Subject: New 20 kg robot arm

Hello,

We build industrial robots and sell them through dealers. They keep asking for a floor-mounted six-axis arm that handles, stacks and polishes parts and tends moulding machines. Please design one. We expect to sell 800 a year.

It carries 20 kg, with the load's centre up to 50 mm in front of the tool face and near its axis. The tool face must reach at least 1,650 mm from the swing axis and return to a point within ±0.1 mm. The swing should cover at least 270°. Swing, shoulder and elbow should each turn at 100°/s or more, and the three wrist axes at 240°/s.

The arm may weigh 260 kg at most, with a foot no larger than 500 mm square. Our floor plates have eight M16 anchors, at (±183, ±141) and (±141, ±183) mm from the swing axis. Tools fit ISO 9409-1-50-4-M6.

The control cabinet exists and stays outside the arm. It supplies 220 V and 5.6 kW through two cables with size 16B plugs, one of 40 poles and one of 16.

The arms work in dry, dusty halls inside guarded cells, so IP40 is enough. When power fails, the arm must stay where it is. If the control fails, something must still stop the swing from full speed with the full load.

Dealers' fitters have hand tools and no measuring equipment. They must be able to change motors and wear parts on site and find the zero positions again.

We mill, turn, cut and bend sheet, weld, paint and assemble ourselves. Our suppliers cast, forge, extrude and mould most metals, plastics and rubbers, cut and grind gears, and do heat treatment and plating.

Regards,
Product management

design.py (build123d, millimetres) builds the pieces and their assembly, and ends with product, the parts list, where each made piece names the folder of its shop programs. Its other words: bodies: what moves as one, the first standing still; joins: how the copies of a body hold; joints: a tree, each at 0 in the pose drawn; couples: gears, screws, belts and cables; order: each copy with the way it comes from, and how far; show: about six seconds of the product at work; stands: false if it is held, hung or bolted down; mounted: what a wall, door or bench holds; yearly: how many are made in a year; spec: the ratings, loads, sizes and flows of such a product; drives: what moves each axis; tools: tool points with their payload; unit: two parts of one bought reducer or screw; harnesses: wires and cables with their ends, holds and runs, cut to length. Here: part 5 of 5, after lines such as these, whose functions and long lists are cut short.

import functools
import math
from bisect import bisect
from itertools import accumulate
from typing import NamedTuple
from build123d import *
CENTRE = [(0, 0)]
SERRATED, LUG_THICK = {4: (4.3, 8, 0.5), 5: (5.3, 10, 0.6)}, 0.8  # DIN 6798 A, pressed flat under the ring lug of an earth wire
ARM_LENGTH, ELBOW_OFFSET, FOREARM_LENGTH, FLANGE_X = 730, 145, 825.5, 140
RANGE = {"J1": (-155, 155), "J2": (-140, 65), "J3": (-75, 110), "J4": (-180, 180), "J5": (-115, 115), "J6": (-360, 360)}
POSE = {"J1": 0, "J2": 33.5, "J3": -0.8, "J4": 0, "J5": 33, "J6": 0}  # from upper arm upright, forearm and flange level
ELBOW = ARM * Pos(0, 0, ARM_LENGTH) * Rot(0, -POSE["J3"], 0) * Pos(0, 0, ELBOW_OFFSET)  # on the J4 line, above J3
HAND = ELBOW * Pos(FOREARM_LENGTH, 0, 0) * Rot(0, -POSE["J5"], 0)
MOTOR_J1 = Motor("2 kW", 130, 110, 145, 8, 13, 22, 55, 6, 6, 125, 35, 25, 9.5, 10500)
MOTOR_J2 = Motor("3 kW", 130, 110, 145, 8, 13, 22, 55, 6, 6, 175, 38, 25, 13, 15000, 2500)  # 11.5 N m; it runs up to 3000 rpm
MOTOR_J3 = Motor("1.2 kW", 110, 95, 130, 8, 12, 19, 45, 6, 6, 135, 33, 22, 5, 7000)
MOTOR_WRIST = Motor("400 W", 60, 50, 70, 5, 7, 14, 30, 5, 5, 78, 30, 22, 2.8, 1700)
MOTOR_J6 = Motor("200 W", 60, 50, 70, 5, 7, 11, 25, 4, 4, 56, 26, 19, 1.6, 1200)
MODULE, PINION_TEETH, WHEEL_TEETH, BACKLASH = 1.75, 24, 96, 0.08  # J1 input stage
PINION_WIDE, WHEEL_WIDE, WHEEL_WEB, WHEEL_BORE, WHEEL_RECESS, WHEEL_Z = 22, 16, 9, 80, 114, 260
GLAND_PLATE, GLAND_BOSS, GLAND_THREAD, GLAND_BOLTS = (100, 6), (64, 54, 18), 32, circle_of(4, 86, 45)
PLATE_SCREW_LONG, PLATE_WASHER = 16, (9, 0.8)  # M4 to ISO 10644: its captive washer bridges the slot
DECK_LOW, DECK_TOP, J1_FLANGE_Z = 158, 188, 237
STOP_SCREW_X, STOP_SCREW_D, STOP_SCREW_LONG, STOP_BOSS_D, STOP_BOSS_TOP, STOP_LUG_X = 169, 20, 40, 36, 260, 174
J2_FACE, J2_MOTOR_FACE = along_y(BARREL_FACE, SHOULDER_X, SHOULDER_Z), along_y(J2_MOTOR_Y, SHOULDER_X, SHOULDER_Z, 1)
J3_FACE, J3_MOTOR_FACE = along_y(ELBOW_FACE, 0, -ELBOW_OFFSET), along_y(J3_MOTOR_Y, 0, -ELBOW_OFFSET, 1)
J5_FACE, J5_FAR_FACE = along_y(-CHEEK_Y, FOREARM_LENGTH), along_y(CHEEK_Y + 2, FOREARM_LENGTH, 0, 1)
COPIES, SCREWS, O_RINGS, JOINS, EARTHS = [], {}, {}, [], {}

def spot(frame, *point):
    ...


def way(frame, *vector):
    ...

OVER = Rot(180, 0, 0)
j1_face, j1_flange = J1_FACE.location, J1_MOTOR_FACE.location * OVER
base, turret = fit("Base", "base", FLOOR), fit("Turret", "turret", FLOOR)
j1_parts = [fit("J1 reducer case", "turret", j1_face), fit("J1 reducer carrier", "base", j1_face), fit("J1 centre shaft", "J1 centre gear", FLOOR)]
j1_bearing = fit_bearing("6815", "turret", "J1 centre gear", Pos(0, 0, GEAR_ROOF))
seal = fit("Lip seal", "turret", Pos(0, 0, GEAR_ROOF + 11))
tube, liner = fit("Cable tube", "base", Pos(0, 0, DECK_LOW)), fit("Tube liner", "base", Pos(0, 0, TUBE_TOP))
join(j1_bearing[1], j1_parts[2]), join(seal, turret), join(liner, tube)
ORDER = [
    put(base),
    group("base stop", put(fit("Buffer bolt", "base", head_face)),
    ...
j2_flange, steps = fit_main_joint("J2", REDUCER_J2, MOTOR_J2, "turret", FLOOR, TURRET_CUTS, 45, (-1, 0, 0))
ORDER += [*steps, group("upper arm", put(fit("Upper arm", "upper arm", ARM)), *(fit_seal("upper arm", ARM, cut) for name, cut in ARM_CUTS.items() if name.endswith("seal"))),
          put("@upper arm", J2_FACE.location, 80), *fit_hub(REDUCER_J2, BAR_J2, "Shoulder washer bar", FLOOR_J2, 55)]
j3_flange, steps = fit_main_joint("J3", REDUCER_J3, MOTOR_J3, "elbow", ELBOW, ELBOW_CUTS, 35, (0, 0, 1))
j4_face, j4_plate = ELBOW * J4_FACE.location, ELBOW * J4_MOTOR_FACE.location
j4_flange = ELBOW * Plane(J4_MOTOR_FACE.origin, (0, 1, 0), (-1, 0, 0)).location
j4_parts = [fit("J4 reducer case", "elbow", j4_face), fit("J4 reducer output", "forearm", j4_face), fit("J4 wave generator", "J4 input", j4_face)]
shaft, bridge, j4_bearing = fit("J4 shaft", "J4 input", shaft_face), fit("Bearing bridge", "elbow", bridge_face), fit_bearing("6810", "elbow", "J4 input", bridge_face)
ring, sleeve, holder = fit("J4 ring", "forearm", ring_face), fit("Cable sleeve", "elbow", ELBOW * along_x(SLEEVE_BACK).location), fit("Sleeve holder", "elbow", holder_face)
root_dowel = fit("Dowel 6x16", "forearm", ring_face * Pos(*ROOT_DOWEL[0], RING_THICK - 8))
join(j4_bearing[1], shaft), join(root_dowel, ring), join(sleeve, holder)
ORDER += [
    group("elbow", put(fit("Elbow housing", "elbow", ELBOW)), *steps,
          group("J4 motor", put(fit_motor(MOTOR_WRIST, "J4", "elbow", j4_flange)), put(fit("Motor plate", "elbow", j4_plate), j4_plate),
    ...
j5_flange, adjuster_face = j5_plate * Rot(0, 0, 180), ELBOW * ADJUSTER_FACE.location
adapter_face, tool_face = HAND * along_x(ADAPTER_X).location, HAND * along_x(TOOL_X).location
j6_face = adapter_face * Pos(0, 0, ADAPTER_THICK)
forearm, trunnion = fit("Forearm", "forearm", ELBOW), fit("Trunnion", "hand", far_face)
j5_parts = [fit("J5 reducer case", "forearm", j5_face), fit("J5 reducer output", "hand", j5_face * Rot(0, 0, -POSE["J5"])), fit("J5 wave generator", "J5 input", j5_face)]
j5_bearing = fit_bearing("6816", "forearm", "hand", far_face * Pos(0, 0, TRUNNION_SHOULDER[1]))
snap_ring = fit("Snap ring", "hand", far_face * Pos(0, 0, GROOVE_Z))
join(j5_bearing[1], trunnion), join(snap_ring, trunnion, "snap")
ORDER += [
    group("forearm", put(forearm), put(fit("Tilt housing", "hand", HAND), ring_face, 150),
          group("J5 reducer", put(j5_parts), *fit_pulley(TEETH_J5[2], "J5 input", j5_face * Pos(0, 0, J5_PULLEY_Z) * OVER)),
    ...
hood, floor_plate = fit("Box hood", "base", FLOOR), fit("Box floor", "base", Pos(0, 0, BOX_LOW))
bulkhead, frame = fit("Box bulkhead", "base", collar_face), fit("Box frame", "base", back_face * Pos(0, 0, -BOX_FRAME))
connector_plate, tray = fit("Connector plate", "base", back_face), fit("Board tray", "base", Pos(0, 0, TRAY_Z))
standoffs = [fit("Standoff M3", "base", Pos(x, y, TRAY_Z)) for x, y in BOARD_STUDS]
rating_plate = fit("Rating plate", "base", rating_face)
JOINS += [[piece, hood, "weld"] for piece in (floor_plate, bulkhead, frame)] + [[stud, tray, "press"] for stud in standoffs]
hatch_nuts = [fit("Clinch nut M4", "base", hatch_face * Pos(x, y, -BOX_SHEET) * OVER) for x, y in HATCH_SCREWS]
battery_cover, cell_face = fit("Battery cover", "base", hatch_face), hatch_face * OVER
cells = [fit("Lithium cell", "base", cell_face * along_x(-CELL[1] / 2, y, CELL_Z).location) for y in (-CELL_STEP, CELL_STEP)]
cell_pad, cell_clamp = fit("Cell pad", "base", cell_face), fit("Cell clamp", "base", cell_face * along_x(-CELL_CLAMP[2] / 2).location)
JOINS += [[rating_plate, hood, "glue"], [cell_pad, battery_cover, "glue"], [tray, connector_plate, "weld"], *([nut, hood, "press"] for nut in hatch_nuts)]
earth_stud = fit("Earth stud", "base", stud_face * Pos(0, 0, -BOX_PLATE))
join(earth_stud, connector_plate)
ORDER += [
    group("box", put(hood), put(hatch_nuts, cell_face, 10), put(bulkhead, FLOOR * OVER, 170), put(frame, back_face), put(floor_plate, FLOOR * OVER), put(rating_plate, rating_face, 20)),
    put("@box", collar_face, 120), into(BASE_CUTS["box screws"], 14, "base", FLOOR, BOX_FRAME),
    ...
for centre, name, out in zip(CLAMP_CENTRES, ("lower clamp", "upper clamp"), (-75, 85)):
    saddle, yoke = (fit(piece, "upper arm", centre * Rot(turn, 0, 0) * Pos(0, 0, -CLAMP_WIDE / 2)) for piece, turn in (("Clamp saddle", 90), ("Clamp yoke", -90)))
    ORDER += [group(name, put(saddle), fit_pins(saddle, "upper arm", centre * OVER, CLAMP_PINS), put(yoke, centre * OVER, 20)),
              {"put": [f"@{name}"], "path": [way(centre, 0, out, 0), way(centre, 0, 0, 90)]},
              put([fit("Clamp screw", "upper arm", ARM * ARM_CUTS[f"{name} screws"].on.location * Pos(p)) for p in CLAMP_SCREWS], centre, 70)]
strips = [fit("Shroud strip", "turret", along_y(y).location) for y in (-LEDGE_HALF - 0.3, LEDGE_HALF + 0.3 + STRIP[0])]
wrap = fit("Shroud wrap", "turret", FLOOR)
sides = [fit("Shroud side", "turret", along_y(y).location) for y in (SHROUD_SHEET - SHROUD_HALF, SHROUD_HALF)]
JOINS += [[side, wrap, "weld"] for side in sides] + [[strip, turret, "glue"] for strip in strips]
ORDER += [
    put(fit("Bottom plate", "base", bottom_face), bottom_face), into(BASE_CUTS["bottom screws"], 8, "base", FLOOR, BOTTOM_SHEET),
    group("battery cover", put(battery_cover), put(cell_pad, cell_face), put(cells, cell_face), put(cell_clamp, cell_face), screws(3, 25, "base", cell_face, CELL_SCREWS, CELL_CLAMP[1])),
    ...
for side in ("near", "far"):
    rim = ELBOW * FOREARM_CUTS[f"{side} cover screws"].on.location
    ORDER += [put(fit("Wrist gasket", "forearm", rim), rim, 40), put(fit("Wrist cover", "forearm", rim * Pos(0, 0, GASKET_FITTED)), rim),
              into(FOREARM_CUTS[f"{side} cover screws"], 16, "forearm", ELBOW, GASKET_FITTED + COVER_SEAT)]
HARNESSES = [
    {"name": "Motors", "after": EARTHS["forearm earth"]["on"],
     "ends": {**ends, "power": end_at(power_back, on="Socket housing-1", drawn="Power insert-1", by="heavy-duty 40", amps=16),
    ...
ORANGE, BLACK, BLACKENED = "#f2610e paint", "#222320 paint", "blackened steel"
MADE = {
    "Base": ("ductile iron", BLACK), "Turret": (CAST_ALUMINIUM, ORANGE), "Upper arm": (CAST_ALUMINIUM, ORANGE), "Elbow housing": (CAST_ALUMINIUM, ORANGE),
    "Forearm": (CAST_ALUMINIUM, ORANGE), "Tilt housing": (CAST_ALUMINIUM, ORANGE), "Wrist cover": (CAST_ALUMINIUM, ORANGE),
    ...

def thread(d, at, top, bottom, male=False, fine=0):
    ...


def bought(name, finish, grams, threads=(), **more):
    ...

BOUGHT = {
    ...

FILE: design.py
    "Shroud strip": bought("self-adhesive EPDM foam strip 6x3", "black rubber", 2, material="foam"),
    "Stop screw": {"bought": f"ISO4762 M{STOP_SCREW_D}x{STOP_SCREW_LONG}", "finish": BLACKENED},
    "Buffer bolt": {"bought": "ISO4017 M10x100", "finish": "zinc steel"}, "Washer M10": {"bought": "ISO7089 M10"}, "Thin nut M10": {"bought": "ISO4035 M10"},
    "Earth stud": {"bought": "STUD M5x16"}, "Earth nut": {"bought": "ISO4032 M5"},
    **{f"Serrated washer M{d}": {"bought": f"serrated lock washer DIN 6798 A {size[0]}", "finish": "zinc steel", "material": "spring steel", "grams": grams}
       for (d, size), grams in zip(SERRATED.items(), (0.14, 0.27))},
    "Clamp screw": {"bought": "ISO10642 M6x60", "finish": "zinc steel"}, "Standoff M3": {"bought": "STANDOFF M3x12"},
    "Plate screw": bought(f"socket cap screw M4x{PLATE_SCREW_LONG} with captive washer, ISO 10644, class 10.9", "zinc steel", 2.6,
                          thread(4, CENTRE, 0, PLATE_WASHER[1] - PLATE_SCREW_LONG, True)),
    "Lip seal": bought("radial shaft seal FKM 62x80x7", "black rubber", 20, material="rubber FKM"),
    "Snap ring": bought("circlip DIN 471 80x2.5", BLACKENED, 27, material="spring steel", flexible=True),
    "Grease plug": bought("taper screw plug DIN 906 M10x1", "zinc steel", 4, thread(10, CENTRE, 1, -7, True, 1)),
    "Conduit gland": bought("conduit gland M32x1.5 for NW23, nickel-plated brass", "chrome", 140, thread(GLAND_THREAD, CENTRE, 0, -12, True)),
    "Cell pad": bought("self-adhesive EPDM foam pad 40x30x3", "black rubber", 1, material="foam"),
    "Lithium cell": bought("primary lithium cell ER14505 3.6 V with leads", "#1f6fb5 plastic", 19),
}
PIECES = {**{name: {"folder": name.lower().replace(" ", "_"), "material": material, "finish": finish} for name, (material, finish) in MADE.items()}, **BOUGHT}
LINKS = ["base", "turret", "upper arm", "elbow", "forearm", "hand", "flange"]
AXES = {"J1": Pos(0, 0, J1_FLANGE_Z), "J2": J2_FACE.location, "J3": ELBOW * J3_FACE.location, "J4": j4_face, "J5": ELBOW * J5_FACE.location, "J6": j6_face}
SHAFTS = {"J1 centre gear": ("turret", Pos(0, 0, WHEEL_Z)), "J1 rotor": ("turret", j1_flange), "J2 rotor": ("turret", j2_flange), "J3 rotor": ("elbow", j3_flange),
          "J4 input": ("elbow", j4_face), "J4 rotor": ("elbow", j4_flange * OVER), "J5 input": ("forearm", AXES["J5"]), "J5 rotor": ("forearm", j5_flange), "J6 rotor": ("hand", adapter_face)}


def drive(joint, motor, copy, rated, peak, speed):
    return {"joint": joint, "by": [f"Motor {motor.name} {part}-{copy}" for part in ("stator", "rotor")], "rated": rated, "peak": peak, "speed": speed, "brake": True}


def pose(seconds, *angles):
    return {"move": {joint: angle - POSE[joint] for joint, angle in zip(POSE, angles)}, "seconds": seconds}


product = {
    "name": "Six-axis industrial robot arm, 20 kg",
    "yearly": 800,
    "pieces": PIECES,
    "bodies": {body: [name for name, _, owner, _ in COPIES if owner == body] for body in [*LINKS, *SHAFTS]},
    "joins": JOINS,
    # The ranges are the controller's. J1 to J3 meet their buffers some 1 to 2 degrees later; the wrist has none.
    "joints": [{"name": joint, "type": "hinge", "on": on, "moves": moves, "at": spot(axis, 0, 0, 0), "axis": way(axis), "range": [end - POSE[joint] for end in RANGE[joint]]}
               for (joint, axis), on, moves in zip(AXES.items(), LINKS, LINKS[1:])]
              + [{"name": name, "type": "hinge", "on": on, "moves": name, "at": spot(axis, 0, 0, 0), "axis": way(axis)} for name, (on, axis) in SHAFTS.items()],
    "couples": [
        {"follows": "J1 centre gear", "drive": "J1", "ratio": -36.75, "between": ["J1 centre shaft-1", "J1 reducer carrier-1"], "unit": True},
        {"follows": "J1 rotor", "drive": "J1 centre gear", "ratio": WHEEL_TEETH / PINION_TEETH, "between": ["Pinion-1", "Centre wheel-1"]},
        {"follows": "J2 rotor", "drive": "J2", "ratio": 121, "between": ["J2 input gear-1", "J2 reducer carrier-1"], "unit": True},
        {"follows": "J3 rotor", "drive": "J3", "ratio": -126, "between": ["J3 input gear-1", "J3 reducer carrier-1"], "unit": True},
        {"follows": "J4 input", "drive": "J4", "ratio": -50, "between": ["J4 wave generator-1", "J4 reducer output-1"], "unit": True},
        {"follows": "J4 rotor", "drive": "J4 input", "between": ["Pulley 24T-1", "J4 shaft-1"], "belt": "J4 belt-1"},
        {"follows": "J5 input", "drive": "J5", "ratio": -50, "between": ["J5 wave generator-1", "J5 reducer output-1"], "unit": True},
        {"follows": "J5 rotor", "drive": "J5 input", "between": ["Pulley 20T-1", "Pulley 24T-2"], "belt": "J5 belt-1"},
        {"follows": "J6 rotor", "drive": "J6", "ratio": -50, "between": ["J6 wave generator-1", "J6 reducer output-1"], "unit": True},
    ],
    # Torques: the motor's times the ratio times 0.8 to 0.85 (cycloidal) or 0.7 (strain wave), and no more than the reducer's own rating.
    # The drives of J4 and J5 are set to lower peaks, which their belts bear.
    "drives": [drive("J1", MOTOR_J1, 1, 750, 2200, 122), drive("J2", MOTOR_J2, 1, 1175, 2500, 148), drive("J3", MOTOR_J3, 1, 405, 1020, 136),
               drive("J4", MOTOR_WRIST, 1, 57, 120, 273), drive("J5", MOTOR_WRIST, 2, 51, 95, 300), drive("J6", MOTOR_J6, 1, 22, 66, 360)],
    "tools": [{"on": "Tool flange-1", "at": spot(HAND, FLANGE_X, 0, 0), "payload_kg": 20}],
    "harnesses": HARNESSES,
    "order": ORDER,
    "show": [pose(1.6, -60, -48, -8, 0, -34, 0), pose(0.7, -60, -25, 5, 0, -70, 0), pose(2.1, 100, -10, 10, 90, 60, 180),
             pose(1, 100, -55, -15, 0, -20, 360), pose(1.9, *POSE.values())],
    "stands": False,
    "mounted": ["Base-1"],  # by eight M16 anchors, inside a guarded cell
    "spec": {"grams": 230000, "volts": 220, "watts": 5600, "ip": 40},
}
